We need a small remote-controlled robot on wheels for police and army bomb disposal teams. It has a working arm with a gripper, and cameras. They'll send it into flats, trains and stairwells to look at a suspect object and, if need be, pick it up. I expect to sell about 30 a year. Making one, bought parts included, should cost us around €20,000.

It has to pass a 600 mm gap and be no longer than 850 mm with the arm tucked up. I'd like 27.5 kg ready to go, because two people carry it over fences. It should do 6 km/h on the flat, and climb ramps and stairs of up to 40°. Teams also search under vans and lorries, so it must get under 250 mm of clearance. Taking things off by hand first is fine. The arm should hold 2.5 kg at full stretch, with the object at least 500 mm ahead of the front wheels, and grip things up to 130 mm wide. The operator needs to see ahead, behind, what the gripper is doing, and the whole room from higher up with zoom.

Two hours on a battery, and a gloved hand must be able to swap it without tools, wherever the robot happens to be standing. It works in rain and mud. If the link drops or someone hits stop, it must stand still, even on a slope, and keep hold of whatever it's carrying. Nobody wants a bomb lowered slowly onto the floor.

The designer's answer:

## What the jobs load

I start from a mass budget: hull and contents 14.8 kg, axles and wheels 6.1, arm 5.8, head and mast 3.2, climbing aids 1.6. That makes 31.5 kg, already above the wish, so I size for it.

- **Slope:** 31.5 × 9.81 × sin 40° = 199 N. On wheels of 95 mm radius that is 9.4 N m a side.
- **Elbow, arm straight ahead:** 9.81 × (2.5 × 1.14 + 2.1 × 0.92 + 2.1 × 0.4) = 55 N m for object, hand and forearm.
- **Wrist:** 9.81 × (2.5 × 0.525 + 2.1 × 0.3) = 19 N m.

## Stairs and walking pace from one drive

| Option | Result |
|---|---|
| Four wheels | A 170 mm stair is far above the 95 mm axle height; the wheels only push against it |
| Tracks alone | The belt moves at its 70 mm pitch radius: 5.1 km/h at the same axle speed, and 13 mm less ground clearance |
| Wheels outside tracks, with tilting front tracks | 6.9 km/h on tyres; the cleats take the stair edges |

I take the third. Each side has a 200 W motor with a 10:1 head and an 18:40 gear pair, 22.2:1 in all. It gives 9.5 N m rated at 192 rpm, and 23 N m peak. The motor turns the rear axle and the track carries the drive forward, so all four wheels pull.

The tilting tracks (flippers) reach 216.5 mm from the front axle to the axis of their tips. Together they have 50 N m, or 50/0.2165 = 231 N at the tips. Half the robot weighs 155 N, so they can lift the front.

## Fitting a flipper between track and wheel

A flipper on its own concentric tube would have to pass through the track pulley, which needs that bore for its key. So the flipper rides on the live axle on its own bearings. A 32-tooth pinion behind the axle turns its 78-tooth gear. One cross shaft links both sides to one worm gearmotor with a slip clutch.

This pushes the front wheels out: the tyre's middle stands 96.5 mm beyond the outer axle bearing. I set the two front bearings 39 mm apart. With half the robot on one wheel, the outer one carries 155 × (96.5 + 39)/39 = 539 N. The rear wheels have no flipper beside them and sit 29 mm further in.

The rear axle housings are 4 mm eccentric and turn 37° either way, which tensions each track by 2.4 mm either way. The motor plates follow in slots.

## An arm that reaches from the tail

The lower arm points rearward and puts the elbow above the tail. The forearm then reaches forward over the hull, whose weight balances the load. About the front axle, object and hand make 2.5 × 0.68 + 2.1 × 0.46 = 2.7 kg m. Hull and wheels hold 20.9 × 0.2 = 4.2 kg m, even with the flippers up.

| Shoulder | Result |
|---|---|
| Motor-driven | Must hold about 50 N m with the lower arm rearward, the forearm upright and the hand bent back; the wrist's set is rated 36. So a third worm set, of the elbow's size |
| Set by hand, locked by serrated rings in 5° steps | No motor, cable or brake; the operator chooses the pose before the run |

Cost and mass both decide for the hand-set joint. The mast foot uses the same piece.

Arm tubes are 30 × 2 mm. At 55 N m the section through a screw hole sees about 55,000/990 mm³ = 56 MPa. At the hole's edge three times that, 168, stays under the yield of about 240. The forearm telescopes 45 mm.

## Holding on when the power goes

A planetary head alone would need an 80 N m output at the elbow. Ahead of a worm it needs 80/(28 × 0.64) = 4.5 N m, and a 32 mm head rated 8 N m gives that. A worm also resists being driven backwards, and a spring brake on the motor makes it certain.

The elbow wheel is aluminium bronze, module 2.5, 28 teeth, 20 mm wide. At the 92 N m peak its teeth carry 2,629 N, or 2,629/(20 × 2.5 × 0.353) = 149 MPa, against a yield of about 270. The wrist is built alike at module 1.5, rated 36 N m. At its 40 N m peak that makes 1,667/(14 × 1.5 × 0.364) = 218 MPa.

The gripper closes by an M8 screw, which holds its grip unpowered. Parallelogram fingers keep the jaws parallel from 0 to about 155 mm. I estimate 110 N of grip when nearly shut; 2.5 kg needs about 25 N at a friction of 0.5.

The radio's stop contact and a watchdog drop one relay. It cuts motor power and sets the brakes, while the cameras stay live.

## Seeing, and getting the wires there

Cameras sit in the nose, in the tail and above the gripper. A zoom camera on the mast pans a full turn and tilts from 45° down to 90° up. Its slip ring lies inside the pan spindle.

Cables run outside the lower arm's tube, and inside those of the forearm and the hand. They have slack loops at the joints and pass through the hollow elbow and wrist shafts. The arm's and the mast's deck plugs are keyed differently, so they can't be swapped.

Arm and mast share one bridge, held by four thumb screws and two dowels. Off it comes for searches under vehicles.

## Thirty a year: no tooling

Casting or moulding tools would be spread over too few robots, so most pieces are milled, turned or laser-cut. A welded hull would need its axle seats machined after welding; the milled one has them in the same piece. The price is a 31 kg block.

| Pieces | Material | Process and what it asks |
|---|---|---|
| Hull, lid, bridge | 6061-T6 | Milled, painted; rounded pocket corners |
| Joint cases, palm, feet | 6061-T6 | Milled; both worm seats bored in one pass |
| Track pulleys, flipper gears, joint shafts | 7075-T6 | Turned, then milled or hobbed; hard anodised |
| Axles | Stainless 303 | Turned, keywayed |
| Arm worms, drive gears | 42CrMo4 | Turned or hobbed; teeth hardened |
| Flipper plates, links, doors | 6061-T6 | Laser-cut; accurate holes drilled in a jig |
| Rims, rollers, idlers | Acetal | Turned |
| Arm and mast tubes | 6061-T6 | Drawn tube, sawn |

Motors, the arm's worm wheels, bearings, belts, tyres, cameras, radios and battery are bought.

## Building and opening it

1. Nose camera, lamps and flipper drive go into the hull, then the cross shaft from the side.
2. Axles are built up in their housings and bolted on; motors are lowered into mesh.
3. Electronics and lid follow.
4. Each track slides on with both its pulleys; then gear guards, flippers and wheels.
5. Arm and mast are built aside, clamped to the bridge and screwed down.

The battery is fixed to the right side door, which two thumb screws hold. It slides out between the track's upper and lower runs, even with the flippers folded back.

## Against the brief

| Target | Verdict |
|---|---|
| 600 mm gap | Met: 540 mm over the front tyres |
| 850 mm long | Met: about 770 mm, flippers forward and hand turned up |
| 27.5 kg | **Missed:** estimate 31.5 kg. Thinning both side walls of the hull, 250 cm² each, from 8 to 4 mm would save only 0.5 kg. So I ask the buyer: may arm and mast, 9 kg, cross fences as a second load? If not, 4 kg must come out of hull, drives and arm. |
| 6 km/h | Met by calculation: 6.9 |
| 40° ramps and stairs | To be tested: 9.4 of 9.5 N m rated before rolling losses; the peak covers those for short climbs. For long ones the pinion must drop to 17 teeth: 10.1 N m at 6.5 km/h. Grip is unproven: it takes a friction of tan 40° = 0.84, so the buyer must name the surfaces |
| Under 250 mm | Met with the bridge off: 213 mm to the tip of the upright whip aerial |
| 2.5 kg, 500 mm ahead | Met by calculation: at least 580 mm, with the shoulder set rearward and the telescope out |
| 130 mm grip | Met: about 155 mm |
| Views | Met: cameras in nose, tail and above the gripper, and the zoom 0.76 m up on the raised mast |
| Two hours | To be tested: 227 Wh allows 113 W on average. Cameras, lamps, radios and the head's logic take 28 W; the drives' share is to be worked out |
| Battery without tools, anywhere | **Missed** with the right side close to a wall, as the pack slides out sideways; elsewhere the thumb screws are to be tested with gloves. A 600 mm gap leaves 30 mm a side, so the pack must move into a sealed box on the lid and lift out upward, between arm and mast, whose cables must be led clear. Lying flat, 58 mm on the 150 mm deck, it still passes under 250 mm |
| Rain and mud | To be tested: seals where shafts leave the hull, the arm's joints and the head; gaskets under lid and doors |
| Stop and hold | Not shown: the brakes' torque isn't specified. Loaded on 40°, each track motor's must hold 10.2/22.2 = 0.46 N m. Then to be tested on a slope, loaded |
| €20,000 | Not costed; quotes must settle it before release. Hand-set shoulder and mast, shared pieces, catalogue drives and no tooling serve it |

Three poses would tip the robot, and two are shut off. With the shoulder set forward as well, the load would stand 1.49 m ahead of the front axle. With the flippers up, even the empty arm would tip it there: 2.1 × 1.27 + 2.1 × 0.75 + 1.6 × 0.24 = 4.6 kg m, against 4.4 from hull, wheels and raised mast. So a second stop pin in the arm's foot cap ends the shoulder's swing 50° above the rearward horizontal. The loaded arm at full stretch then makes 2.5 × 0.86 + 2.1 × 0.64 + 2.1 × 0.12 = 3.7 kg m, against the same 4.4.

With the shoulder rearward and the elbow straight, it would tip backward: 2.5 × 1.21 + 2.1 × 0.99 + 2.1 × 0.47 = 6.1 kg m about the rear axle, against 5.9 from hull, wheels, flippers and raised mast. So the controller stops the elbow 97° from its folded pose, where the forearm stands upright. Even with the hand bent rearward, that leaves 2.5 × 0.60 + 2.1 × 0.37 + 2.1 × 0.07 = 2.4 kg m.

The third is open. With the shoulder at its 50° stop and the mast laid forward, the mast adds about 3.2 × 0.3 = 1.0 kg m to the arm's 3.7, against 4.2. So the mast's foot cap needs a second stop pin too, in a new hole that ends the mast's swing upright.

These weak spots stay open:

- The elbow's 80 N m is for short lifts, not for continuous work. Its motor's heating must be worked out.
- The folded arm has no rest. Worm and brake hold the wrist 8 mm off the track's cleats. It needs a padded rest on the lid.
- The folded arm bends the right aerial aside, and the lowered mast the left. Both aerials must move inward.
- The elbow's end lies in the controller, which reads the joint's absolute encoder. No hard stop backs it yet; the joint must get one.
- The tipping sums are for level ground. Facing downhill, the flippers must be down before the loaded arm reaches out. Facing uphill, the forearm must stay low, as nothing props the tail. The controller needs a tilt sensor to enforce both. On 40° stairs the folded robot's centre of gravity must lie under 0.2/tan 40° = 0.24 m, which is still to be calculated.

The model that follows doesn't have the battery box on the lid yet; its battery leaves sideways. That holds up its release, as do the open points above and the buyer's answer on the weight.

design.py (build123d, millimetres) builds the pieces and their assembly, and ends with product, the parts list, where each made piece names the folder of its shop programs. Part 1 of 5:

FILE: design.py
"""A wheel-and-track bomb disposal robot with flippers, a tube arm and a camera mast.

The robot faces -y and its left is +x. The front axle stands above the origin.
"""

import math
from collections import defaultdict, namedtuple
from contextlib import contextmanager
from functools import cache
from itertools import pairwise

from build123d import *


# Hull
SIDE, BELLY, DECK, NOSE, TAIL = 118, 50, 146, -57, 454
TAIL_TOP = 134
AXLE_Z, WHEELBASE = 95, 400
WALL, FLOOR = 8, 3.5
BAY_FRONT, BAY_REAR = 25, 407
LID_FRONT, LID_REAR, LID_T = 16, 418, 4
GASKET_T, GASKET_GAP, LID_LIP = 1.5, 1, 1.5  # closed-cell silicone foam, squeezed by a third
RIM_Z = DECK - LID_T - GASKET_GAP
FLOOR_Z = BELLY + FLOOR
LID_SCREWS = [(s * x, y) for s in (1, -1) for x, y in [(35, 21), (95, 21), (114, 70), (114, 96), (114, 145), (114, 205), (114, 275), (114, 345), (85, 413), (35, 413)]]
AXLE_BORE, AXLE_BOLTS = 74, 82
ECCENTRIC, ECCENTRIC_SWING, MOTOR_SLIDE = 4, 74, 5  # the rear housings turn to tension the main tracks, and the motors follow in slots
ECCENTRIC_D, SPANNER_NOTCH, HOUSING_BOSS = 96, (3, 6), 37
AXLE_SEATS = [(0, AXLE_Z), (WHEELBASE, AXLE_Z + ECCENTRIC)]
SLOT_W, SLOT_REAR, SLOT_R, CHIN = 80, 13, 6.5, (0.22, 0.45)
DRUM_Y, DRUM_Z, DRUM_D, DRUM_W = -20, 111, 62, 76
DRUM_SLOT, DRUM_STOP_R, DRUM_RECESS = (3.05, 2.55), 7, (54, 22, 11)
DRUM_UP, DRUM_RANGE = 7, (-52, 68)
LAMP_X, LAMP_Z, LAMP_SEAT, LAMP_SCREWS = 85, 94, -53, [(-12.5, 0), (12.5, 0)]
DOOR_Y, DOOR_Z, DOOR_T, WINDOW = 205, 92, 5, (140, 60)
DOOR_SCREWS = [(-78, 0), (78, 0)]
HANDLE_SPAN, HANDLE_D, HANDLE_OUT, HANDLE_BEND = 108, 12, 57, 24
BATTERY_SCREWS = [(x, y) for x in (-35, 35) for y in (-20, 20)]
BATTERY_KEY_R, BATTERY_LEAD_IN = 20, 3
KNOB_X, KNOB_Y, KNOB_Z = 61, 435, 120
KNOB_HOLE = 21
TAIL_CAMERA_Z, TAIL_CAMERA_SEAT = 108, 426
AERIAL_X, AERIAL_Y, AERIAL_LEAN = 100, 305, 35
SOCKET_X, SOCKET_Y = 48, 114
CAN_D, CAN_L, CAMERA_D, CAMERA_L = 46, 34, 38, 24

# Inside the hull
MOTOR_FACE, MOTOR_D, MOTOR_L, MOTOR_BOLTS, MOTOR_PLATE_T = 83, 60, 80, 44, 10
DRIVE_MODULE, DRIVE_TEETH, DRIVE_PINION, DRIVE_GEAR_X, DRIVE_GEAR_W = 1.5, 40, 18, 97, 12
MOTOR_Y = WHEELBASE - DRIVE_MODULE * (DRIVE_TEETH + DRIVE_PINION) / 2
PLATE_FEET, FOOT_GASKET = [-20, 0, 20], (59, 8)
FLIPPER_DRIVE_X, FLIPPER_DRIVE_FEET = -15, [(x, y) for x in (-14, 14) for y in (-22, 22)]
BOARD_AT, BOARD_SIZE, BOARD_POST, BOARD_T = (58, 212), (88, 180), 45, 1.6
BOARD_HOLES = [(x, y) for x in (-39, 39) for y in (-85, 0, 85)]
BOARD_PLUGS = {"supply": (-14, 80), "tracks": (12, 82), "tail": (11, 73), "fibre": (30, 73), "radios": (36, 15), "flipper": (-35, 34), "arm": (-33, -24), "mast": (24, -70), "nose": (-10, -81), "lamps": (20, -82)}
CONTROLLER_AT, CONTROLLER_FEET = (58, 255), [(x, y) for x in (-26, 26) for y in (-30, 30)]
RADIOS_AT, UNIT_FEET = [(58, 150), (58, 190)], [(-10, 0), (10, 0)]
BATTERY_SOCKET_AT, RELAY_AT = (-33, 255), (0, 250)

# Axles, as distances from the middle of the robot
AXLE_D, KEY_W, AXLE_THREAD = 17, 5, 12
BEARING_X, FRONT_BEARING_X, PULLEY_X, PULLEY_W, FRONT_PULLEY_W = 110, 92, 129, 25, 22
SPACER_L, FRONT_SPACER_L, SLEEVE_L = 16, 32, 6
FRONT_HUB_X, REAR_HUB_X = 189, 160
HUB_SEAT, HUB_NUT, HUB_PINS, RIM_WEB = 19, 14, 48, 6

# Tracks and wheels
BELT_PITCH, BELT_BACK, BELT_CORD, LUG_H, LUG_PITCH = 10, 2.4, 0.93, 10.5, 20
PULLEY_TEETH, RING_BOLTS, PULLEY_BORE = 44, 126, 120
TOOTH_H, TOOTH_TIP, TOOTH_ROOT, GAP_TOP, GAP_FLANK, GAP_R = 2.5, 3.5, 5.3, 6.6, 25, 2.6  # DIN 7721 T10 belt, and its pulley's gap
PULLEY_R = round(PULLEY_TEETH * BELT_PITCH / math.tau - BELT_CORD, 1)
TRACK_X, TRACK_W, FLIPPER_X, FLIPPER_W = 145.5, 32, 177.5, 27
TRACK_RIB, FLIPPER_RIB = 4, 7  # the flipper's guide rib stands 4.5 past the teeth, on which its smooth wheels run
TYRE_R, TYRE_W, TYRE_OFFSET, TREAD_ROWS = 95, 78, 42, 24
RIM_D, RIM_BORE, RIM_LIP, RIM_W, BEAD_BOLTS = 130, 116, 136, 66, 124

# Flippers
FLIPPER_L, FLIPPER_T, FLIPPER_UP, IDLER_R, IDLER_W = 216.5, 5, 20, 28.4, 9
FLIPPER_RANGE, IDLER_SLIDE = (-90, 130), 4  # folded right back, they still let the battery out
FLIPPER_MODULE, FLIPPER_TEETH, FLIPPER_PINION, FLIPPER_GEAR_X, FLIPPER_GEAR_W = 1.5, 78, 32, 153.5, 8
CROSS_Y = FLIPPER_MODULE * (FLIPPER_TEETH + FLIPPER_PINION) / 2
CROSS_D, CROSS_SQUARE, FLIPPER_BOLTS, FLIPPER_BEARING_X, ROLLER_X, ROLLER_W = 12, 9, 40, 155, 164, 10.4
CROSS_KEY, CROSS_KEY_SCREW = (FLIPPER_DRIVE_X - 32, 32), -28  # the key's start and length, and its set screw in the drive's hub
GUARD_X, GUARD_R, GUARD_END_R, GUARD_RIM, GUARD_H, GUARD_T, GUARD_BOLTS = 151.5, 65.5, 31, 4.75, 10.5, 1.5, [(CROSS_Y, -17), (CROSS_Y, 17)]

# Bridge, arm and mast
SHOULDER_Y, SHOULDER_Z, BRIDGE_HALF, FOOT_X, FOOT_W = 55, 166, 71, 90, 26
BRIDGE_FRONT_SCREWS, BRIDGE_REAR_SCREWS = [(-62, -68), (62, -68)], [(-52, 28), (52, 28)]
BRIDGE_DOWELS = [(-62, -48), (62, -48)]
SPEAKER_SCREWS, BRIDGE_PLUG = [(x, y) for x in (-19, 19) for y in (-9, 9)], (0, -6)
CAP_SCREWS, CAP_HOLES = [(0, -6.5), (0, 6.5)], (60, 120, 240, 300)
TRUNNION_D, TRUNNION_PIN_X, TRUNNION_PIN_HOLE, STOP_R, STOP_D, CAP_PINS, CAP_GAP = 24, 48, 36.5, 15.5, 4, [(-7.5, 0), (7.5, 0)], 1
SHOULDER_UP, SHOULDER_LEAST, SHOULDER_MOST, FOREARM_DOWN, HAND_DOWN, MAST_UP = 7, 7, 50, 7, 3.5, 23  # further forward, the loaded arm could tip the robot
LOWER_L, FOREARM_L, PALM_X, MAST_L = 410, 570, 346, 362
ELBOW_OFFSET, WRIST_OFFSET, ROOT_W, HUB_D = 39, 37, 30, 40
HUB_RING_W, HUB_END = ELBOW_OFFSET - WRIST_OFFSET - 0.5, ELBOW_OFFSET + ROOT_W / 2
TUBE_D, TUBE_WALL, TUBE_START, MAST_D = 30, 2, 63, 28
NECK_X, SPIGOT_D, SPIGOT_L, SLEEVE_D, SLEEVE_END = 35, 24, 25, 35, 142
PLUG_L, PLUG_SCREWS = 22, (5, 17)
CROSS_SCREW_X, GUIDE_X, TELESCOPE, COLLAR_W, GROMMET_X, GROMMET_D = 48, TUBE_START + PLUG_SCREWS[0], 45, 14, 29, 9.5
TUBE_LEAD, COIL_R, COIL_PITCH, COIL_TURNS, WEEP_D = 4.5, 10, 45, 5, 2
ELBOW_CABLE, WRIST_CABLE, ELBOW_TIE, WRIST_TIE = 7, 5.5, (85, 52), (92, 205)  # a tie's distance from the joint, and its angle round the sleeve
MAST_TUBE_END, KNUCKLE_START, KNUCKLE_SCREW = 336, 290, (300, 24)
MAST_TOP_RANGE, MAST_STOP_R = (-80, 20), 7.5
FOOT_RING, MAST_RING, RING_T, RING_PROUD = (35, 26), (27, 20), 3, 0.2  # serrated rings that lock the joints which are set by hand

# Worm joints, about the middle of the wheel
CASE_HALF, CASE_BACK, CASE_FLOOR, CASE_END, CASE_SOCKET, WORM_SEAT, WORM_HALF = 17, 24, -12, 40, 45, 28, 14
WHEEL_HUB, ARM_KEY, HUB_KEY_Z, SHAFT_BORE, RING_SCREWS, HUB_SCREWS = (-11, 7), (8, 7, 18), 29, 12, 19, 31
COVER_ANGLES, COVER_TOP, RING_WEB, FORK_RING = (30, 150, 210, 330), 20, 2, (15, 10)
ENCODER_D, ENCODER_T, ENCODER_SEAT, ENCODER_LUG, ENCODER_Z, MAGNET_RING = 50, 3, 2, 8, -10.5, (40, 36, 2.5)
GLAND_SPOT, GLAND_H = 0.5, 7
FLANGE_W, FLANGE_T, PAD_L, MOTOR_SLEEVE_D, WORM_CAP_THREAD_L = 38, 5, 10, 32, 7
MotorFlange = namedtuple("MotorFlange", "width bore dowel")
SMALL_FLANGE, LARGE_FLANGE = MotorFlange(FLANGE_W, 26, (16.5, 0)), MotorFlange(40, 30, (17, 8))
WormJoint = namedtuple("WormJoint", "module teeth worm_d wheel_d wheel_w drum_d side socket_turn half end bearing seat flange gland")
ELBOW_GEAR = WormJoint(2.5, 28, 24, 76.5, 20, 84, 1, 180, half=18.5, end=42, bearing="7200", seat=31, flange=LARGE_FLANGE, gland=(-44.5, -12))
WRIST_GEAR = WormJoint(1.5, 32, 18, 52.5, 14, 68, -1, -90, half=CASE_HALF, end=CASE_END, bearing="7000", seat=WORM_SEAT, flange=SMALL_FLANGE, gland=(-34, ENCODER_Z))
ELBOW_WHEEL_WEB, ELBOW_WHEEL_DISH, TROUGH_BORE, TROUGH_FLOOR, GLAND_BOSS = 6, (52, 60), 56, -15.5, 12
COVER_THREAD, COVER_THREAD_L, COVER_PILOT, COVER_LEDGE, COVER_WEB = 80, 4, 79, 14, 4
MOTOR_SLEEVE_L, MOTOR_SEAT, ARM_MOTOR_L, TUBE_SEAT, ARM_SOCKET_Z, ARM_MOTOR_BOLTS = 168, 19, 112, 146, 138.5, 17.5
ARM_FLAT, ENCODER_FLAT, SOCKET_GROOVE = 16, 16.8, 0.8
ELBOW_HEAD_D, ELBOW_HEAD_L, ELBOW_MOTOR_L, ELBOW_MOTOR_PILOT, ELBOW_MOTOR_BOLTS = 32, 50, 117, 16, 26
MOUNT_T, MOUNT_SPIGOT_D, MOUNT_SPIGOT_L, MOUNT_WEB, ELBOW_SLEEVE_D = 4, 33, 3, 3.5, 36
MOUNT_NOSE = CASE_SOCKET - ELBOW_GEAR.seat
MOUNT_L = MOUNT_NOSE + MOUNT_T + MOUNT_SPIGOT_L
ELBOW_SLEEVE_X = ELBOW_GEAR.seat + MOUNT_L + ELBOW_MOTOR_L - MOTOR_SEAT - ARM_MOTOR_L  # from the elbow to its sleeve's origin
ELBOW_SLEEVE_FACE = CASE_SOCKET + MOUNT_T - ELBOW_SLEEVE_X
TUBE_END = WORM_SEAT + TUBE_SEAT
LOWER_TUBE_L = LOWER_L - ELBOW_SLEEVE_X - TUBE_SEAT - TUBE_START
FOREARM_TUBE_L, HAND_TUBE_L = (reach - TUBE_END - TUBE_START for reach in (FOREARM_L, PALM_X))

# Gripper, about the palm
OUTER_PIVOT, INNER_PIVOT, LINK_L, LINK_W, LINK_T, LINK_Z = (35, 52), (39, 33), 120, 13, 4, 6.7
JAW_ANGLE, JAW_SHUT = 29, -4.3
DRIVE_PIN, DRIVE_LINK_L, CROSSHEAD_PIN, CROSSHEAD_L, SCREW_PITCH, SCREW_SEAT, SCREW_END = 40, 50, 11.5, 14, 1.25, 12 - WORM_SEAT, 56
JAW_L, JAW_H, JAW_FACE, PAD_T, FINGER_T, PALM_GAP = 70, 26, 43, 2, 6, 22
PALM_FLOOR, PALM_FLOOR_HALF, PALM_RELIEF = 14, 32.5, 1.5
HAND_CAMERA_X, HAND_CAMERA_Z, HAND_CAMERA_L, SADDLE_X, SADDLE_SCREWS = 268, 50, 62, 283, [(-21, 0), (21, 0)]

# Head, about the pan axis at the underside of its base
HEAD_RISE, HEAD_HALF, HEAD_TOP, HEAD_EAVES, FOOT_TOP, BASE_T = 94, 41, 198, 175, 29, 4
UPRIGHT_OUT, UPRIGHT_IN, FOOT_CORNER, FOOT_END, COVER_T = -65, -29, 40, 64, 3
HEAD_GASKET_T, HEAD_GASKET_GAP = 1, 0.8
HEAD_OUT = UPRIGHT_OUT - HEAD_GASKET_GAP - COVER_T
NECK_D, NECK_BOTTOM, NECK_BOLTS, NECK_FLAT, NECK_SOCKET_Z = 58, -60, 51, 26, -45
NECK_SOCKET_SCREWS = [(x, y) for x in (-9, 9) for y in (-9, 9)]
HEAD_COVER_SCREWS = [(y, z) for y in (-38, 38) for z in (32, 100, 168)]
GREASE_SCREW_Z = 11
HEAD_BASE_SCREWS = [(-57, -34), (-57, 34), (40, -28), (40, 28)]
PAN_TEETH, PAN_PINION, PAN_SEAT, HEAD_MOTOR_BOLTS = 68, 24, 21, 17
PAN_MOTOR_X = -(PAN_TEETH + PAN_PINION) / 2
TILT_Z, TILT_DOWN, TILT_BOLTS, TILT_RANGE = 139, 17, [(-18.5, 0), (0, 18.5), (18.5, 0)], (-45, 90)
TILT_TEETH, TILT_WORM_D, TILT_PLANE, TILT_SEAT = 34, 12, -45, 114
TILT_WORM_Y = (TILT_TEETH + TILT_WORM_D) / 2
TILT_MOUNT_SCREWS = [(TILT_WORM_Y + y, TILT_SEAT + 3.5) for y in (-7.5, 7.5)]
TILT_BEARING_Z, TILT_STOP_R, TILT_KEY_Z, TILT_SHAFT_BORE = TILT_Z + 14, 17, TILT_PLANE - 11, 7
TILT_BRACKET_SCREWS = [(TILT_WORM_Y + y, TILT_BEARING_Z + 9.5) for y in (-6.5, 6.5)]
HEAD_BOARD_AT, HEAD_BOARD_SIZE, HEAD_BOARD_HOLES = (-12, 98), (42, 42), [(-17, -17), (17, 17)]
HEAD_PLUGS = {"neck": (-6, 16), "pan": (17, 3), "tilt": (5, -17), "barrel": (-17, 0.6)}
BARREL_X, BARREL_D, BARREL_BORE, BARREL_THREAD, BARREL_REAR, BARREL_FRONT = 33, 86, 77, 78, -65, 62
BARREL_SCREWS, CARRIER_SCREWS, SLED_SCREWS = (-15.5, 15.5), (24, 50), (-20, 5)
POD_X, POD_Y, POD_D, POD_REAR, POD_FRONT, POD_WIRE = 40, 55, 34, 12, 64, 20
POD_THREAD, HEAD_LAMP_L, CAP_SPIGOT, CAP_THREAD_DEPTH = 30, 30, 8, 9
SEAL_LEAD_IN, SEAL_LEAD_ANGLE, SEAL_GROOVE_W, SEAL_GROOVE_DEPTH, SEAL_STEP = 1.2, 20, 2, 0.8, 0.4  # ISO 3601-2, for O-rings of 1.5 cord; depth and step count from the thread's crest
SEAL_DEPTH, HEAD_LAMP_Z = SEAL_LEAD_IN + SEAL_GROOVE_W, POD_FRONT - CAP_SPIGOT - HEAD_LAMP_L

# Standard parts
PITCH = {2: 0.4, 2.5: 0.45, 3: 0.5, 4: 0.7, 5: 0.8, 6: 1, 8: 1.25, 12: 1.75}  # ISO 261 coarse
CLEAR = {2: 2.4, 2.5: 2.9, 3: 3.4, 4: 4.5, 5: 5.5, 6: 6.6}  # ISO 273 medium
CAP_HEAD = {2: 3.8, 2.5: 4.5, 3: 5.5, 4: 7, 5: 8.5, 6: 10}  # ISO 4762
TIGHT = 0.02  # a dowel's seat is reamed so much under its size
BEARINGS = {"6903": (17, 21.2, 30, 7), "6805": (25, 28.8, 37, 7), "6804": (20, 23.8, 32, 7), "6802": (15, 17.9, 24, 5), "7000": (10, 15.1, 26, 8), "7200": (10, 16.4, 30, 9), "3000": (10, 15.1, 26, 12), "625": (5, 8.5, 16, 5)}

X, Y, Z = Vector(1, 0, 0), Vector(0, 1, 0), Vector(0, 0, 1)
UP, DOWN = (Align.CENTER, Align.CENTER, Align.MIN), (Align.CENTER, Align.CENTER, Align.MAX)
CUT, KEEP = Mode.SUBTRACT, Mode.INTERSECT


# ---------------------------------------------------------------- features that many pieces share


def polar(radius, degrees):
    return radius * math.cos(math.radians(degrees)), radius * math.sin(math.radians(degrees))


def bolt_circle(diameter, count, first=0):
    return [polar(diameter / 2, first + 360 * k / count) for k in range(count)]


def facing(way, at):
    """The plane that looks along way and lies at that coordinate. Its own x and y are the other two axes, in order."""
    way = Vector(way)
    return Plane(Vector(*map(abs, way)) * at, Y if way.X else X, way)


def seen(way, spots):
    """Spots given in the two other axes, as they lie on the plane that looks along way."""
    flip = -1 if tuple(Vector(way)) in ((-1, 0, 0), (0, 1, 0), (0, 0, -1)) else 1
    return [(u, v * flip) for u, v in spots]


def turned(*corners, mode=Mode.ADD):
    """Revolves a half section of corners (radius, z) about z. A third number chamfers that corner."""
    points = []
    for before, here, after in zip(corners[-1:] + corners[:-1], corners, corners[1:] + corners[:1]):
        corner = Vector(*here[:2])
        points += [corner + (Vector(*p[:2]) - corner).normalized() * here[2] for p in (before, after)] if len(here) > 2 else [corner]
    with BuildSketch(Plane.XZ) as section:
        Polygon(*[(p.X, p.Y) for p in points], align=None)
    revolve(section.sketch, Axis.Z, mode=mode)


def outline(*corners):
    """A face through corners (x, y). A third number rounds that corner."""
    with BuildSketch() as shape:
        Polygon(*[c[:2] for c in corners], align=None)
        for x, y, radius in (c for c in corners if len(c) > 2):
            fillet(shape.vertices().sort_by_distance((x, y, 0))[0], radius)
    return shape.sketch


def prism(sketch, way, start, end, mode=Mode.ADD):
    """Extrudes a flat sketch along the axis way, from start to end. The sketch's x and y are the other two axes, in order."""
    plane = {(1, 0, 0): Plane.YZ.offset(start), (0, 1, 0): Plane.XZ.offset(-start), (0, 0, 1): Plane.XY.offset(start)}[tuple(way)]
    extrude(plane * sketch, amount=end - start, dir=way, mode=mode)


def drill(way, at, spots, diameter, depth):
    """Holes into the face that looks along way."""
    with Locations(facing(way, at)), Locations(*seen(way, spots)):
        Cylinder(diameter / 2, depth, align=DOWN, mode=CUT)


def seat(way, at, spots, diameter, depth):
    """Bores with a lead-in of 0.5 mm."""
    with Locations(facing(way, at)), Locations(*seen(way, spots)):
        CounterSinkHole(diameter / 2, diameter / 2 + 0.5, depth, 90)


def tap(way, at, spots, size, depth, pitch=None):
    """Blind tapped holes, with the core drilled three pitches deeper."""
    pitch = pitch or PITCH[size]
    drill(way, at, spots, round(size - pitch, 2), depth + 3 * pitch)
    drill(way, at, spots, size, depth)


def countersink(way, at, spots, size, depth):
    """Clearance holes for ISO 10642 heads."""
    with Locations(facing(way, at)), Locations(*seen(way, spots)):
        CounterSinkHole(CLEAR[size] / 2, 1.12 * size, depth, 90)


def counterbore(way, at, spots, size, sunk, depth):
    """Clearance holes for ISO 4762 heads."""
    drill(way, at, spots, CLEAR[size], depth)
    drill(way, at, spots, CAP_HEAD[size] + 0.5, sunk)


def hub_keyway(start, end, bore=AXLE_D, width=KEY_W, deep=2.3):
    """DIN 6885 keyway through a hub, toward +x."""
    with Locations((0, 0, start)):
        Box(bore / 2 + deep, width, end - start, align=(Align.MIN, Align.CENTER, Align.MIN), mode=CUT)


def shaft_keyway(start, end, diameter=AXLE_D, width=KEY_W, deep=3):
    """DIN 6885 keyway along a shaft, toward +x, for a square-ended key from start to end."""
    with BuildSketch() as slot:
        with Locations((0, (start + end) / 2)):
            SlotCenterToCenter(end - start, width, rotation=90)
    prism(slot.sketch, X, diameter / 2 - deep, diameter, CUT)


def arc_groove(radius, middle, sweep, width):
    """The track of a stop pin."""
    with BuildSketch() as groove:
        SlotArc(Edge.make_three_point_arc(*[polar(radius, middle + k * sweep / 2) for k in (-1, 0, 1)]), width)
    return groove.sketch


def gear_outline(module, teeth, backlash=0.12):
    """Involute teeth of 20 degrees, one of them on +x."""
    pitch = module * teeth / 2
    base, tip, root = pitch * math.cos(math.radians(20)), pitch + module, pitch - 1.25 * module
    involute = lambda r: math.tan(a := math.acos(min(base / r, 1))) - a
    half = lambda r: math.degrees((math.pi * module / 2 - backlash) / (2 * pitch) + involute(pitch) - involute(r))
    low = max(base, root + 0.25 * module)
    flank = [(r, half(r)) for r in (low, (low + tip) / 2, tip)]
    foot = half(low) + math.degrees(0.15 * module / root)
    edges = []
    for k in range(teeth):
        at = 360 * k / teeth
        rise, fall = [polar(r, at - h) for r, h in flank], [polar(r, at + h) for r, h in flank[::-1]]
        gap = polar(root, at + foot), polar(root, at + 360 / teeth - foot)
        edges += [Edge.make_line(polar(root, at - foot), rise[0]), Edge.make_three_point_arc(*rise), Edge.make_three_point_arc(rise[2], polar(tip, at), fall[0]),
                  Edge.make_three_point_arc(*fall), Edge.make_line(fall[2], gap[0]), Edge.make_line(*gap)]
    return Face(Wire(edges))


def worm_wheel_teeth(module, teeth, worm_d, width):
    """Right-hand helical teeth at the worm's lead angle, about z = 0."""
    twist = math.degrees(width / 2 * (module / worm_d) / (module * teeth / 2))
    flat = gear_outline(module, teeth, 0.15 * module)
    loft([Pos(0, 0, k * width / 2) * Rot(0, 0, k * twist) * flat for k in (-1, 1)], ruled=True)


def worm_offset(gear):
    return (gear.module * gear.teeth + gear.worm_d) / 2


def wheel_chamber(gear):
    return gear.wheel_d + 1


def cover_screws(gear):
    return [polar((wheel_chamber(gear) + 5.5) / 2, a) for a in COVER_ANGLES]


def throated_section(gear, z):
    """A throated wheel at height z, as its right-hand worm generates it, with a tooth on +x. y runs from the worm's axis toward the wheel's."""
    m, worm_r, pitch_r, offset, lean = gear.module, gear.worm_d / 2, gear.module * gear.teeth / 2, worm_offset(gear), math.tan(math.radians(20))
    deepest = math.sqrt((worm_r + 1.25 * m) ** 2 - z**2)
    tip = min(gear.wheel_d / 2, offset - math.sqrt(max((worm_r - m) ** 2 - z**2, 0)))
    along = lambda y, hand: m / 2 * math.atan2(z, y) + hand * (0.86 * m - (math.hypot(y, z) - worm_r) * lean)

    def contact(y, hand):
        past = (y - worm_r) / (m / 2 * z / (y**2 + z**2) + hand * lean * y / math.hypot(y, z))
        return math.hypot(past, offset - y), (along(y, hand) - past) / pitch_r + math.atan2(past, offset - y)

    def flank(hand):
        foot, top = deepest - 0.25 * m, next(y for k in range(2000) if contact(y := deepest - 0.005 * k, hand)[0] >= tip)
        return [(offset - deepest, along(deepest, hand) / pitch_r - hand * 0.05 * m / pitch_r), *(contact(y, hand) for y in (foot, (foot + top) / 2, top))]

    gap = flank(-1)[::-1] + flank(1)
    spots = [polar(r, math.degrees(a) + 360 * (k + 0.5) / gear.teeth) for k in range(gear.teeth) for r, a in gap]
    edges = []
    for k in range(0, len(spots), len(gap)):
        p = (spots + spots[:1])[k:k + 9]
        edges += [Edge.make_three_point_arc(*p[:3]), *(Edge.make_line(*p[n:n + 2]) for n in (2, 3, 4)), Edge.make_three_point_arc(*p[5:8]), Edge.make_line(*p[7:])]
    return Pos(0, 0, z) * Face(Wire(edges))


def worm_thread(module, pitch_d, half_length):
    """Cuts a right-hand single-start thread of 20 degree flanks about z = 0, with a crest on +x."""
    lead, root, over = math.pi * module, pitch_d / 2 - 1.25 * module, pitch_d / 2 + 1.2 * module
    half = lambda r: lead / 4 + (r - pitch_d / 2) * math.tan(math.radians(20))
    section = Face(Wire.make_polygon([(root, 0, -half(root)), (over, 0, -half(over)), (over, 0, half(over)), (root, 0, half(root))]))
    turn = Solid.sweep(section, Wire([Edge.make_helix(lead, lead, pitch_d / 2)]), is_frenet=True)
    count = math.ceil(half_length / lead + 0.5)
    for k in range(-count, count + 1):
        add(Pos(0, 0, (k - 0.5) * lead) * turn, mode=CUT)


def pulley_gap():
    """The middle of a gap's round bottom, and the corners of one flank, for a gap on +x."""
    flank = math.radians(GAP_FLANK)
    rim = math.sqrt(PULLEY_R**2 - (GAP_TOP / 2) ** 2)
    middle = rim - (GAP_TOP / 2 - GAP_R / math.cos(flank)) / math.tan(flank)
    return middle, (middle - GAP_R * math.sin(flank), GAP_R * math.cos(flank)), (rim + 1, GAP_TOP / 2 + math.tan(flank))


def pulley_teeth(width):
    """Gaps for a T10 belt, a tooth on +x. Their bottoms are round, clear of the belt's teeth"""
    middle, (x0, y0), (x1, y1) = pulley_gap()
    with BuildSketch() as gap:
        with BuildLine():
            Polyline((x0, y0), (x1, y1), (x1, -y1), (x0, -y0))
            ThreePointArc((x0, -y0), (middle - GAP_R, 0), (x0, y0))
        make_face()
    with BuildSketch() as gaps:
        with PolarLocations(0, PULLEY_TEETH, 180 / PULLEY_TEETH):
            add(gap.sketch)
    prism(gaps.sketch, Z, 0, width, CUT)


def spoke_windows(start, end):
    """Six windows through a pulley's web."""
    with BuildSketch() as window:
        Circle(PULLEY_BORE / 2 - 0.5)
        with Locations((8, 0)):
            Polygon((0, 0), polar(80, -30), polar(80, 30), align=None, mode=KEEP)
        fillet(window.vertices().group_by(Axis.X)[0], 8)
        fillet(window.vertices().filter_by(lambda v: abs(v.Y) > 20), 6)
    for k in range(6):
        prism(Rot(0, 0, 30 + 60 * k) * window.sketch, Z, start, end, CUT)


def tapered_loop(big, small, length):
    """The outline round two circles, the big one at the origin and the small one on +x."""
    lean = math.degrees(math.acos((big - small) / length))
    root, tip = [polar(big, a) for a in (lean, 180, -lean)], [Vector(length, 0) + polar(small, a) for a in (-lean, 0, lean)]
    return Face(Wire([Edge.make_three_point_arc(*root), Edge.make_line(root[2], tip[0]), Edge.make_three_point_arc(*tip), Edge.make_line(tip[2], root[0])]))


def ring(outside, bore, length):
    with BuildPart() as part:
        Cylinder(outside / 2, length, align=UP)
        if bore:
            Hole(bore / 2)
    return part.part


def tube(diameter, length, holes):
    """Drawn tube with holes (way, z) for M4 screws in its wall."""
    with BuildPart() as part:
        add(ring(diameter, diameter - 2 * TUBE_WALL, length))
        for way, z in holes:
            drill(way, sum(way) * diameter / 2, [(0, z)], CLEAR[4], diameter / 2)
    return part.part


# ---------------------------------------------------------------- hull


def motor_feet(s):
    return [(s * (MOTOR_FACE + MOTOR_PLATE_T / 2), MOTOR_Y + y) for y in PLATE_FEET]


def floor_screws():
    """Where the units inside are screwed to the floor from below: M4, then M3."""
    shifted = lambda at, feet: [(at[0] + x, at[1] + y) for x, y in feet]
    small = shifted(BOARD_AT, BOARD_HOLES) + shifted(CONTROLLER_AT, CONTROLLER_FEET) + [p for at in (*RADIOS_AT, RELAY_AT) for p in shifted(at, UNIT_FEET)] + shifted(BATTERY_SOCKET_AT, [(y, x) for x, y in UNIT_FEET])
    return shifted((FLIPPER_DRIVE_X, CROSS_Y), FLIPPER_DRIVE_FEET), small


def battery_outline(inset):
    """One corner is cut back, so that the pack goes in one way round only."""
    u, v, r = WINDOW[0] / 2 - inset, WINDOW[1] / 2 - inset, 7 - inset
    return outline((-u, -v, r), (u, -v, r), (u, v, r), (-u, v, BATTERY_KEY_R - inset))


@cache
def make_hull():
    with BuildPart() as hull:
        prism(outline((NOSE, BELLY, 45), (TAIL, BELLY, 50), (TAIL, TAIL_TOP, 4), (LID_REAR, TAIL_TOP), (LID_REAR, RIM_Z), (LID_FRONT, RIM_Z), (LID_FRONT, DECK), (NOSE, DECK, 40)), X, -SIDE, SIDE)
        for s in (1, -1):  # the chin rises toward the camera slot
            chin = Plane((s * SLOT_W / 2, SLOT_REAR - SLOT_R, BELLY), z_dir=(-s * CHIN[0], -CHIN[1], -1))
            add(Solid.make_box(SIDE, 90, 50, Plane((min(0, s * SIDE), SLOT_REAR - SLOT_R - 90, BELLY - 5))).split(chin), mode=CUT)
        prism(outline((-SLOT_W / 2, NOSE - 1), (SLOT_W / 2, NOSE - 1), (SLOT_W / 2, SLOT_REAR, SLOT_R), (-SLOT_W / 2, SLOT_REAR, SLOT_R)), Z, BELLY, DECK, CUT)
        with BuildSketch(Plane.XY.offset(FLOOR_Z)):
            with Locations((0, (BAY_FRONT + BAY_REAR) / 2)):
                RectangleRounded(2 * (SIDE - WALL), BAY_REAR - BAY_FRONT, 12)
        extrude(amount=DECK, mode=CUT)
        with BuildSketch() as cheek_pocket:
            with Locations((0, AXLE_Z)):
                Circle(AXLE_BORE / 2 - 0.5)
            Rectangle(AXLE_BORE, 2 * (AXLE_Z - 24), mode=CUT)
            fillet(cheek_pocket.vertices().group_by(Axis.Y)[0], 12)
        with BuildSketch() as tail_pocket:
            with Locations(AXLE_SEATS[1]):
                Circle(AXLE_BORE / 2 - 0.5)
            with Locations((WHEELBASE, AXLE_Z + 42)):
                Rectangle(AXLE_BORE, 44, mode=CUT)
            fillet(tail_pocket.vertices().group_by(Axis.Y)[-1], 12)
        prism(outline((WHEELBASE - 12, 69, 10.5), (TAIL_CAMERA_SEAT - 5, 69, 10.5), (TAIL_CAMERA_SEAT - 5, 114, 10.5), (WHEELBASE - 12, 114, 10.5)), X, -CAN_D, CAN_D, CUT)
        for s in (1, -1):
            side = X * s
            seat(side, s * SIDE, AXLE_SEATS, AXLE_BORE, 24)
            prism(cheek_pocket.sketch, X, *sorted((s * SIDE, s * (SLOT_W / 2 + 6))), CUT)
            prism(tail_pocket.sketch, X, *sorted((s * SIDE, s * (CAN_D / 2 + 4))), CUT)
            tap(side, s * SIDE, [(y + u, z + v) for y, z in AXLE_SEATS for u, v in bolt_circle(AXLE_BOLTS, 4, 45)], 4, 7)
            drill(side, s * SIDE, [(DRUM_Y, DRUM_Z)], 20, SIDE - SLOT_W / 2)
            drill(side, s * SIDE, [(CROSS_Y, AXLE_Z)], 14, WALL)
            seat(side, s * SIDE, [(CROSS_Y, AXLE_Z)], 19, 4)
            drill(side, s * SIDE, [(y, AXLE_Z + z) for y, z in GUARD_BOLTS], 5, WALL)
            with BuildSketch() as slots:
                with Locations(*motor_feet(s)):
                    SlotCenterToCenter(MOTOR_SLIDE, CLEAR[4], rotation=90)
            prism(slots.sketch, Z, BELLY, FLOOR_Z, CUT)
            prism(Pos(DOOR_Y, DOOR_Z) * battery_outline(0), X, *sorted((s * SIDE, s * (SIDE - WALL))), CUT)
            drill(side, s * SIDE, [(DOOR_Y + y, DOOR_Z + z) for y, z in DOOR_SCREWS], 5, WALL)
            with BuildSketch() as recess:
                with Locations((s * LAMP_X, LAMP_Z)):
                    SlotOverall(35, 22)
            prism(recess.sketch, Y, NOSE, LAMP_SEAT, CUT)
            drill(-Y, LAMP_SEAT, [(s * LAMP_X, LAMP_Z)], 14, 10)
            drill(-Y, LAMP_SEAT, [(s * LAMP_X, LAMP_Z)], 7, 24)
            tap(-Y, LAMP_SEAT, [(s * LAMP_X + x, LAMP_Z) for x, _ in LAMP_SCREWS], 3, 6)
            with BuildSketch(Plane.XY.offset(KNOB_Z)):
                with Locations((s * KNOB_X, KNOB_Y)):
                    RectangleRounded(56, 30, 8)
            extrude(amount=DECK - KNOB_Z, mode=CUT)
            tap(Z, KNOB_Z, [(s * KNOB_X, KNOB_Y)], 16, 5.5, 1)
            drill(Z, KNOB_Z, [(s * KNOB_X, KNOB_Y)], 15, KNOB_HOLE)
        seat(Y, TAIL, [(0, TAIL_CAMERA_Z)], CAN_D, TAIL - TAIL_CAMERA_SEAT)
        drill(Y, TAIL, [(0, TAIL_CAMERA_Z)], 10, TAIL - BAY_REAR)
        tap(Z, RIM_Z, LID_SCREWS, 3, 6.5)
        tap(Z, DECK, [(x, SHOULDER_Y + y) for x, y in BRIDGE_FRONT_SCREWS], 5, 9)
        drill(Z, DECK, [(x, SHOULDER_Y + y) for x, y in BRIDGE_DOWELS], 4 - TIGHT, 7.5)
        for size, spots in zip((4, 3), floor_screws()):
            countersink(-Z, BELLY, spots, size, FLOOR)
    return hull.part


def gasket_seat(play):
    with BuildSketch() as seat:
        with Locations((0, (LID_FRONT + LID_REAR) / 2)):
            RectangleRounded(2 * (SIDE - LID_LIP - play), LID_REAR - LID_FRONT - 2 * (0.3 + LID_LIP + play), 7 - play)
    return seat.sketch


@cache
def make_lid():
    """Its flat deck face lies at z = 0, and the raised panel stands 4 above it."""
    with BuildPart() as lid:
        prism(outline((-SIDE, LID_FRONT + 0.3), (SIDE, LID_FRONT + 0.3), (SIDE, LID_REAR - 0.3), (-SIDE, LID_REAR - 0.3)), Z, -LID_T - GASKET_GAP, 0)
        prism(gasket_seat(0), Z, -LID_T - GASKET_GAP, -LID_T, CUT)  # the lip that is left limits the gasket's squeeze
        prism(outline((-36, 140, 8), (36, 140, 8), (68, 190, 8), (68, 270, 8), (84, 330, 8), (84, 380, 6), (-84, 380, 6), (-84, 330, 8), (-68, 270, 8), (-68, 190, 8)), Z, 0, 4)
        prism(outline((-33, 145, 8), (33, 145, 8), (63, 191, 8), (63, 271, 8), (79, 331, 8), (79, 375, 8), (-79, 375, 8), (-79, 331, 8), (-63, 271, 8), (-63, 191, 8)), Z, -LID_T, 2, CUT)
        half = [(90, 28, 8), (90, 64, 8), (30, 64, 5), (30, 132, 5), (90, 132, 8), (90, 402, 8)]
        prism(outline(*half, *[(-x, y, r) for x, y, r in half[::-1]]), Z, -LID_T, -2, CUT)
        for s in (1, -1):  # pads under the sockets, and beams that take the pull of the bridge's screws to the hull's walls
            prism(outline((s * 35, 68, 5), (s * 108, 68, 5), (s * 108, 98, 5), (s * 61, 98, 5), (s * 61, 127, 12), (s * 35, 127, 12)), Z, -8, -LID_T)
            prism(outline((s * 40, 68, 5), (s * 108, 68, 5), (s * 108, 98, 5), (s * 40, 98, 5)), Z, -13, -8)
        countersink(Z, 0, LID_SCREWS, 3, LID_T)
        bridge, aerials = [(x, SHOULDER_Y + y) for x, y in BRIDGE_REAR_SCREWS], [(s * AERIAL_X, AERIAL_Y) for s in (1, -1)]
        with Locations(*aerials):  # bosses for the threads
            Cylinder(7.5, 8, align=DOWN)
        tap(Z, 0, bridge, 5, 9)
        drill(Z, 0, [(s * SOCKET_X, SOCKET_Y) for s in (1, -1)], 16, 8)
        drill(Z, 0, aerials, 8, 8)
        drill(Z, 0, [(0, SHOULDER_Y - 5)], 7.5, LID_T)
    return lid.part


@cache
def make_lid_gasket():
    with BuildPart() as gasket:
        with BuildSketch():
            add(gasket_seat(0.2))
            with Locations((0, (BAY_FRONT + BAY_REAR) / 2)):
                RectangleRounded(2 * (SIDE - WALL), BAY_REAR - BAY_FRONT, 12, mode=CUT)
            for x, y in LID_SCREWS:  # notches: the seal runs inside the screws
                outward = Vector(x, 0) if BAY_FRONT < y < BAY_REAR else Vector(0, y - DOOR_Y)
                SlotCenterPoint(Vector(x, y) + outward.normalized() * 2, (x, y), CLEAR[3], mode=CUT)
        extrude(amount=GASKET_T)
    return gasket.part


@cache
def make_side_door():
    with BuildPart() as door:
        with BuildSketch():
            RectangleRounded(172, 78, 8)
        extrude(amount=DOOR_T)
        drill(Z, DOOR_T, DOOR_SCREWS, CLEAR[5], DOOR_T)
        countersink(-Z, 0, [(s * HANDLE_SPAN / 2, 0) for s in (1, -1)], 5, DOOR_T)
        drill(Z, DOOR_T, BATTERY_SCREWS, CLEAR[4], DOOR_T)
    return door.part


@cache
def make_door_gasket():
    with BuildPart() as gasket:
        with BuildSketch():
            RectangleRounded(172, 78, 8)
            RectangleRounded(*WINDOW, 7, mode=CUT)
            with Locations(*DOOR_SCREWS):
                Circle(5, mode=CUT)  # for the washers that limit its squeeze
        extrude(amount=GASKET_T)
    return gasket.part


@cache
def make_handle():
    half = HANDLE_SPAN / 2
    with BuildPart() as handle:
        with BuildLine(Plane.XZ):
            FilletPolyline((-half, 0), (-half, HANDLE_OUT), (half, HANDLE_OUT), (half, 0), radius=HANDLE_BEND)
        with BuildSketch():
            with Locations((-half, 0)):
                Circle(HANDLE_D / 2)
        sweep()
        tap(-Z, 0, [(-half, 0), (half, 0)], 5, 14)
    return handle.part


@cache
def make_lamp_plate():
    with BuildPart() as plate:
        with BuildSketch():
            SlotOverall(34, 21)
            Circle(6, mode=CUT)
            with Locations(*LAMP_SCREWS):
                Circle(CLEAR[3] / 2, mode=CUT)
        extrude(amount=2)
    return plate.part


@cache
def make_camera_drum():
    """Its axis is z, and the camera looks along +x."""
    r, half = DRUM_D / 2, DRUM_W / 2
    with BuildPart() as drum:
        turned((0, -half), (r, -half, 1), (r, -half + 9), (r - 1.5, -half + 9), (r - 1.5, -half + 11), (r, -half + 11), (r, half - 11), (r - 1.5, half - 11), (r - 1.5, half - 9), (r, half - 9), (r, half, 1), (0, half))
        drill(X, r, [(0, 0)], CAN_D, r - 4)
        drill(X, r, [(0, 0)], 36, r + 20)  # room for the cable
        for s in (1, -1):
            drill(Z * s, s * half, [(0, 0)], 8, 10)
            drill(Z * s, s * half, [(0, 0)], 4.5, half)
            add(facing(-Z * s, s * half).location * ring(*DRUM_RECESS), mode=CUT)
        low, high = DRUM_RANGE
        prism(arc_groove(DRUM_STOP_R, 180 + DRUM_UP + (low + high) / 2, high - low - 1.6, 3.2), Z, half - 3, half, CUT)
    return drum.part


def drum_journal(bore):
    turned((bore / 2, 0), (4.018, 0, 0.4), (4.018, 9.5), (3.98, 10), (3.98, 13), (3.25, 13), (3.25, 14.4), (3.98, 14.4), (3.98, 18, 0.4), (bore / 2, 18))


@cache
def make_drum_pin():
    """Hollow, for the camera's cable."""
    with BuildPart() as pin:
        drum_journal(4)
    return pin.part

@cache
def make_drum_coupling():
    """The drum's other pin. Its slot takes the flats of the motor's shaft."""
    with BuildPart() as coupling:
        drum_journal(2.5)
        Box(*DRUM_SLOT, 18, align=UP, mode=CUT)
    return coupling.part


@cache
def make_drum_bush():
    with BuildPart() as bush:
        turned((4, 0, 0.3), (10.03, 0, 0.5), (10.03, 18, 0.3), (8.025, 18, 0.3), (8.025, 8.5), (4, 8.5))
        drill(-Z, 0, [(DRUM_STOP_R, 0)], 3 - TIGHT, 5.5)
    return bush.part


@cache
def make_camera_can():
    with BuildPart() as can:
        turned((4, 0), (CAN_D / 2 - 0.03, 0, 0.5), (CAN_D / 2 - 0.03, CAN_L, 1.5), (20.05, CAN_L), (20.05, CAN_L - 4), (CAMERA_D / 2 + 0.05, CAN_L - 4), (CAMERA_D / 2 + 0.05, 4), (4, 4))
    return can.part


@cache
def make_camera_window():
    return ring(40, 0, 3)


# ---------------------------------------------------------------- axles, tracks and wheels


def housing_flange(diameter):
    """z = 0 lies on the side of the hull."""
    spigot = AXLE_BORE / 2 - 0.025
    turned((0, 0), (33, 0), (33, -6), (spigot, -6, 0.5), (spigot, -4.6), (35.4, -4.6), (35.4, -2), (spigot, -2), (spigot, 0), (diameter / 2, 0), (diameter / 2, 4, 0.5), (0, 4))


def housing_bores(inner_x, spacer, at):
    """Seats for two bearings and the lip seal."""
    start, end = inner_x - SIDE, inner_x + spacer + 19.5 - SIDE
    seat(-Z, start, [at], 30, 7)
    seat(Z, end, [at], 30, 12.5)
    drill(Z, end, [at], 26.4, end - start)


@cache
def make_axle_housing():
    """The front one. Its bearings stand far apart, as the wheel overhangs the flipper."""
    start, end = FRONT_BEARING_X - SIDE, FRONT_BEARING_X + FRONT_SPACER_L + 19.5 - SIDE
    with BuildPart() as housing:
        housing_flange(90)
        turned((0, start), (HOUSING_BOSS / 2, start, 0.5), (HOUSING_BOSS / 2, end, 0.5), (0, end))
        housing_bores(FRONT_BEARING_X, FRONT_SPACER_L, (0, 0))
        drill(Z, 4, bolt_circle(AXLE_BOLTS, 4, 45), CLEAR[4], 4)
    return housing.part


@cache
def make_eccentric_housing():
    """The rear one. It turns in its slots, and moves the axle 2.4 mm either way with the track on.

    With the wheel off, a key reaches its screws through the pulley's windows. A 95-100 hook spanner, 4 thick, lies on the hull's side behind the pulley and takes the notches.
    """
    start, end, (deep, wide) = BEARING_X - SIDE, BEARING_X + SPACER_L + 19.5 - SIDE, SPANNER_NOTCH
    with BuildPart() as housing:
        housing_flange(ECCENTRIC_D)
        with Locations((ECCENTRIC, 0, start)):
            Cylinder(HOUSING_BOSS / 2, end - start, align=UP)
        housing_bores(BEARING_X, SPACER_L, (ECCENTRIC, 0))
        for k in range(4):
            prism(arc_groove(AXLE_BOLTS / 2, 45 + 90 * k, ECCENTRIC_SWING, CLEAR[4]), Z, 0, 4, CUT)
        with BuildSketch() as notches:
            with PolarLocations(ECCENTRIC_D / 2, 8):
                RectangleRounded(2 * deep, wide, 2.1)
        prism(notches.sketch, Z, 0, 4, CUT)
    return housing.part


def live_axle(head_x, hub_x, keys):
    """z is the distance from the middle of the robot."""
    r, shoulder, end = AXLE_D / 2, hub_x + HUB_NUT - 1, hub_x + 39
    with BuildPart() as axle:
        turned((0, head_x - 3), (10.5, head_x - 3, 0.5), (10.5, head_x), (r, head_x), (r, shoulder - 2, 0.5), (4.7, shoulder - 2), (4.7, shoulder + 1), (AXLE_THREAD / 2, shoulder + 1), (AXLE_THREAD / 2, end, 1.2), (0, end))
        for start, length in keys:
            shaft_keyway(start, start + length)
    return axle.part


PULLEY_KEY, FRONT_KEY = (FRONT_BEARING_X + FRONT_SPACER_L + 14 + SLEEVE_L, 10), (FRONT_HUB_X - 8, 16)
REAR_KEY, GEAR_KEY = (BEARING_X + SPACER_L + 14 + SLEEVE_L, 25), (DRIVE_GEAR_X + 2, 10)


@cache
def make_front_axle():
    return live_axle(FRONT_BEARING_X, FRONT_HUB_X, (PULLEY_KEY, FRONT_KEY))


@cache
def make_rear_axle():
    return live_axle(DRIVE_GEAR_X, REAR_HUB_X, (GEAR_KEY, REAR_KEY))


def axle_sleeve(length):
    with BuildPart() as sleeve:
        turned((AXLE_D / 2 + 0.025, 0), (10, 0, 0.3), (10, length, 0.3), (AXLE_D / 2 + 0.025, length))
    return sleeve.part


@cache
def make_bearing_spacer():
    return axle_sleeve(SPACER_L)


@cache
def make_front_spacer():
    return axle_sleeve(FRONT_SPACER_L)


@cache
def make_axle_sleeve():
    return axle_sleeve(SLEEVE_L)


def track_pulley(width, hub_start, hub_end):
    groove, bore = TRACK_X - PULLEY_X, AXLE_D / 2 + 0.015
    start, end = hub_start - PULLEY_X, hub_end - PULLEY_X
    with BuildPart() as pulley:
        turned((PULLEY_BORE / 2, 0), (PULLEY_R, 0), (PULLEY_R, groove - 3.2), (PULLEY_R - 4.5, groove - 3.2), (PULLEY_R - 4.5, groove + 3.2), (PULLEY_R, groove + 3.2), (PULLEY_R, width),
               (14, width), (14, end, 0.3), (bore, end, 0.3), (bore, start, 0.3), (PULLEY_BORE / 2, start))
        pulley_teeth(width)
        spoke_windows(start, width)
        tap(-Z, 0, bolt_circle(RING_BOLTS, 8), 3, 6.5)
        hub_keyway(0, end)
    return pulley.part


@cache
def make_main_pulley():
    """The rear one, which drives the track."""
    return track_pulley(PULLEY_W, REAR_KEY[0], REAR_HUB_X)


@cache
def make_front_pulley():
    """Narrower, since the flipper's gear guard lies under the outer edge of the track."""
    return track_pulley(FRONT_PULLEY_W, PULLEY_KEY[0], sum(PULLEY_KEY))


@cache
def make_pulley_flange():
    with BuildPart() as flange:
        add(ring(144, 116, 3))
        drill(Z, 3, bolt_circle(RING_BOLTS, 8), CLEAR[3], 3)
    return flange.part


@cache
def make_drive_gear():
    with BuildPart() as gear:
        extrude(gear_outline(DRIVE_MODULE, DRIVE_TEETH), DRIVE_GEAR_W, dir=Z)
        drill(Z, DRIVE_GEAR_W, [(0, 0)], AXLE_D + 0.03, DRIVE_GEAR_W)
        drill(Z, DRIVE_GEAR_W, bolt_circle(37, 6, 30), 12, DRIVE_GEAR_W)
        hub_keyway(0, DRIVE_GEAR_W)
    return gear.part


@cache
def make_drive_pinion():
    with BuildPart() as pinion:
        extrude(gear_outline(DRIVE_MODULE, DRIVE_PINION), DRIVE_GEAR_W, dir=Z)
        drill(Z, DRIVE_GEAR_W, [(0, 0)], 12.02, DRIVE_GEAR_W)
        hub_keyway(0, DRIVE_GEAR_W, 12, 4, 1.8)
    return pinion.part


@cache
def make_motor_plate():
    """The motor's face lies at z = 0, and the floor toward -y."""
    foot = FLOOR_Z - AXLE_Z
    with BuildPart() as plate:
        prism(outline((-31, foot), (31, foot), (31, 31, 20), (-31, 31, 20)), Z, 0, MOTOR_PLATE_T)
        seat(-Z, 0, [(0, 0)], 28, MOTOR_PLATE_T)
        counterbore(Z, MOTOR_PLATE_T, bolt_circle(MOTOR_BOLTS, 4, 45), 4, 4.5, MOTOR_PLATE_T)
        prism(Pos(0, MOTOR_PLATE_T / 2) * foot_gasket_seat(0), Y, foot, foot + GASKET_GAP, CUT)
        tap(-Y, foot, [(x, MOTOR_PLATE_T / 2) for x in PLATE_FEET], 4, 10)
    return plate.part


def foot_gasket_seat(play):
    with BuildSketch() as seat:
        RectangleRounded(*(size - 2 * play for size in FOOT_GASKET), 3.1 - play)
    return seat.sketch


@cache
def make_motor_foot_gasket():
    """Lies in the foot of a motor plate, and covers the floor's slots wherever the plate is set."""
    with BuildPart() as gasket:
        with BuildSketch():
            add(foot_gasket_seat(0.1))
            with Locations(*[(x, 0) for x in PLATE_FEET]):
                Circle(2.1, mode=CUT)
        extrude(amount=GASKET_T)
    return gasket.part


@cache
def make_wheel_hub():
    bore = AXLE_D / 2 + 0.015
    with BuildPart() as hub:
        turned((bore, 0, 0.3), (17, 0, 0.5), (17, HUB_SEAT - 7), (30, HUB_SEAT - 7, 0.5), (30, HUB_SEAT, 0.5), (16.9, HUB_SEAT), (16.9, HUB_SEAT + 5.5, 1), (13.5, HUB_SEAT + 5.5), (13.5, HUB_NUT), (bore, HUB_NUT))
        drill(Z, HUB_SEAT, bolt_circle(HUB_PINS, 3), 5 - TIGHT, 7)
        hub_keyway(0, HUB_NUT)
    return hub.part


@cache
def make_rim():
    """z = 0 is the middle of the tyre."""
    half, web = RIM_W / 2, HUB_SEAT - TYRE_OFFSET
    with BuildPart() as rim:
        turned((17, web, 0.5), (RIM_BORE / 2, web), (RIM_BORE / 2, -half - 3, 0.5), (RIM_LIP / 2, -half - 3, 0.5), (RIM_LIP / 2, -half), (RIM_D / 2, -half), (RIM_D / 2, 6 - half),
               (RIM_BORE / 2 + 3, 13 - half), (RIM_BORE / 2 + 3, half - 19), (RIM_D / 2, half - 12), (RIM_D / 2, half, 0.5),
               (RIM_BORE / 2, half), (RIM_BORE / 2, web + RIM_WEB), (17, web + RIM_WEB))
        drill(Z, web + RIM_WEB, bolt_circle(HUB_PINS, 3), 5.2, RIM_WEB)
        tap(Z, half, bolt_circle(BEAD_BOLTS, 6, 30), 3, 8.5)
    return rim.part


@cache
def make_bead_ring():
    with BuildPart() as bead:
        add(ring(RIM_LIP, RIM_BORE - 1, 3))
        countersink(Z, 3, bolt_circle(BEAD_BOLTS, 6, 30), 3, 3)
    return bead.part


@cache
def make_wheel_nut():
    with BuildPart() as nut:
        turned((AXLE_THREAD / 2, 0), (24, 0, 1), (24, 14, 1), (AXLE_THREAD / 2, 14))
        drill(Z, 14, bolt_circle(54, 6, 30), 13, 14)
    return nut.part


@cache
def make_tyre():
    half, bead = TYRE_W / 2, RIM_W / 2 + 1.5  # the bead ring squeezes it to the rim's width
    with BuildPart() as tread:
        with BuildSketch(Plane.XZ):
            add(outline((76, -half), (TYRE_R - 6, -half, 7), (TYRE_R, -15, 70), (TYRE_R, 15, 70), (TYRE_R - 6, half, 7), (76, half)))
        revolve(axis=Axis.Z, revolution_arc=30)
        with BuildPart(mode=KEEP):
            for row, columns in ((7.5, (-23, 0, 23)), (15, (-33.5, -11.5, 11.5, 33.5))):
                with Locations(Rot(0, 0, row)), Locations(*[(90, 0, z) for z in columns]):
                    Box(22, 12, 12.5)
    with BuildPart() as tyre:
        with BuildSketch(Plane.XZ):
            lip, bore = RIM_LIP / 2 + 0.3, RIM_D / 2 - 2  # it is stretched 3% over the rim
            add(outline((bore, -bead), (lip, -bead), (lip, -bead - 1.5), (74, 1 - half, 5), (TYRE_R - 9, 2 - half, 9), (TYRE_R - 4, 0, 200), (TYRE_R - 9, half - 2, 9), (74, half - 1, 5), (lip, bead + 1.5), (lip, bead), (bore, bead)))
        revolve(axis=Axis.Z)
        with PolarLocations(0, TREAD_ROWS, -7.5):
            add(tread.part)
    return tyre.part


def track(small, length, width, rib):
    """A cleated belt round a main pulley at the origin and a wheel on +x, with a guide rib in its middle."""
    loop = lambda out: tapered_loop(PULLEY_R + out, small + out, length)
    lean = math.acos((PULLEY_R - small) / length)
    big, tip = PULLEY_R + BELT_CORD, small + BELT_CORD
    wrap, run = big * (math.pi - lean), length * math.sin(lean)
    half = wrap + run + tip * lean

    def place(s):
        """On the belt's inner face, s along the cord from the back of the pulley, with x outward."""
        side, s = (1, s) if s <= half else (-1, 2 * half - s)
        angle = math.pi - s / big if s < wrap else lean if s < wrap + run else lean - (s - wrap - run) / tip
        share = min(max((s - wrap) / run, 0), 1)
        return Pos(length * share, 0) * Rot(0, 0, side * math.degrees(angle)) * Pos(PULLEY_R + (small - PULLEY_R) * share, 0)

    teeth = round(2 * half / BELT_PITCH)
    with BuildPart() as belt:
        with BuildSketch():
            add(loop(BELT_BACK))
            add(loop(0), mode=CUT)
            with Locations(*[place((k + 0.5) * 2 * half / teeth) for k in range(teeth)]):
                flank = (TOOTH_ROOT - TOOTH_TIP) / 2 / TOOTH_H
                Polygon((-TOOTH_H, TOOTH_TIP / 2), (-TOOTH_H, -TOOTH_TIP / 2), (0.5, -TOOTH_ROOT / 2 - 0.5 * flank), (0.5, TOOTH_ROOT / 2 + 0.5 * flank), align=None)
            lugs = round(2 * half / LUG_PITCH)
            with Locations(*[place(k * 2 * half / lugs) for k in range(lugs)]):
                Polygon((1.5, -4), (BELT_BACK + LUG_H, -1.5), (BELT_BACK + LUG_H, 1.5), (1.5, 4), align=None)
        extrude(amount=width / 2, both=True)
        with BuildSketch():
            add(loop(1))
            add(loop(-rib), mode=CUT)
        extrude(amount=3, both=True)
    return belt.part


@cache
def make_main_track():
    return track(PULLEY_R, WHEELBASE, TRACK_W, TRACK_RIB)


@cache
def make_flipper_track():
    """Its rib is notched to bend round the tip. The notches are not drawn"""
    return track(IDLER_R + TOOTH_H, FLIPPER_L, FLIPPER_W, FLIPPER_RIB)


# ---------------------------------------------------------------- flippers


@cache
def make_flipper_gear():
    end, inner = FLIPPER_X - FLIPPER_T / 2 - FLIPPER_GEAR_X, FLIPPER_BEARING_X + 7 - FLIPPER_GEAR_X
    with BuildPart() as gear:
        extrude(gear_outline(FLIPPER_MODULE, FLIPPER_TEETH), FLIPPER_GEAR_W, dir=Z)
        turned((0, 0), (25, 0), (25, end, 0.5), (0, end))
        turned((0, 0), (15.3, 0), (15, 0.3), (15, inner), (13.2, inner), (13.2, end - 7), (15, end - 7), (15, end - 0.3), (15.3, end), (0, end), mode=CUT)
        drill(Z, FLIPPER_GEAR_W, bolt_circle(79, 8), 23, FLIPPER_GEAR_W)
        tap(Z, end, bolt_circle(FLIPPER_BOLTS, 6), 4, 9)
    return gear.part


def guard_screws():
    inset = GUARD_RIM / 2
    return [polar(GUARD_R - inset, a) for a in (70, 125, 180, 235, 290)] + [tuple(Vector(CROSS_Y, 0) + polar(GUARD_END_R - inset, a))[:2] for a in (-55, 55)]


@cache
def make_gear_guard():
    """Holds the flipper's gears in grease, and bears the cross shaft next to the pinion. Its post stands on the hull."""
    with BuildPart() as guard:
        prism(tapered_loop(GUARD_R, GUARD_END_R, CROSS_Y), Z, 0, GUARD_H)
        with BuildSketch():
            with Locations((CROSS_Y, 0)):
                SlotOverall(50, 20, rotation=90)
        extrude(amount=SIDE - GUARD_X)
        prism(tapered_loop(GUARD_R - GUARD_RIM, GUARD_END_R - GUARD_RIM, CROSS_Y), Z, GUARD_T, GUARD_H, CUT)
        drill(Z, GUARD_T, [(0, 0)], 29.2, GUARD_T)
        seat(Z, GUARD_T, [(CROSS_Y, 0)], 14, GUARD_X + GUARD_T - SIDE)
        counterbore(Z, GUARD_T, GUARD_BOLTS, 5, GUARD_X + GUARD_T - SIDE - 8, GUARD_X + GUARD_T - SIDE)
        tap(Z, GUARD_H, guard_screws(), 2, 5.5)
    return guard.part


@cache
def make_guard_lid():
    with BuildPart() as lid:
        with BuildSketch():
            add(tapered_loop(GUARD_R, GUARD_END_R, CROSS_Y))
            Circle(25.25, mode=CUT)
        extrude(amount=GUARD_T)
        countersink(Z, GUARD_T, guard_screws(), 2, GUARD_T)
    return lid.part


@cache
def make_flipper_plate():
    with BuildPart() as plate:
        with BuildSketch():
            add(tapered_loop(60, 21, FLIPPER_L))
            for x, diameter in ((0, 27), (66, 36), (124, 44), (168, 28)):
                with Locations((x, 0)):
                    Circle(diameter / 2, mode=CUT)
            with PolarLocations(42, 5, 90, 225):  # behind the pulley
                Circle(12, mode=CUT)
            with Locations((FLIPPER_L, 0)):  # the idlers slide in this slot to tension the track
                SlotCenterToCenter(IDLER_SLIDE, 5.2, mode=CUT)
            with Locations(*[(x, s * (51 - x * 0.178)) for x in (70, 97, 150) for s in (1, -1)]):
                Circle(3.25, mode=CUT)
        extrude(amount=FLIPPER_T)
        countersink(Z, FLIPPER_T, bolt_circle(FLIPPER_BOLTS, 6), 4, FLIPPER_T)
    return plate.part
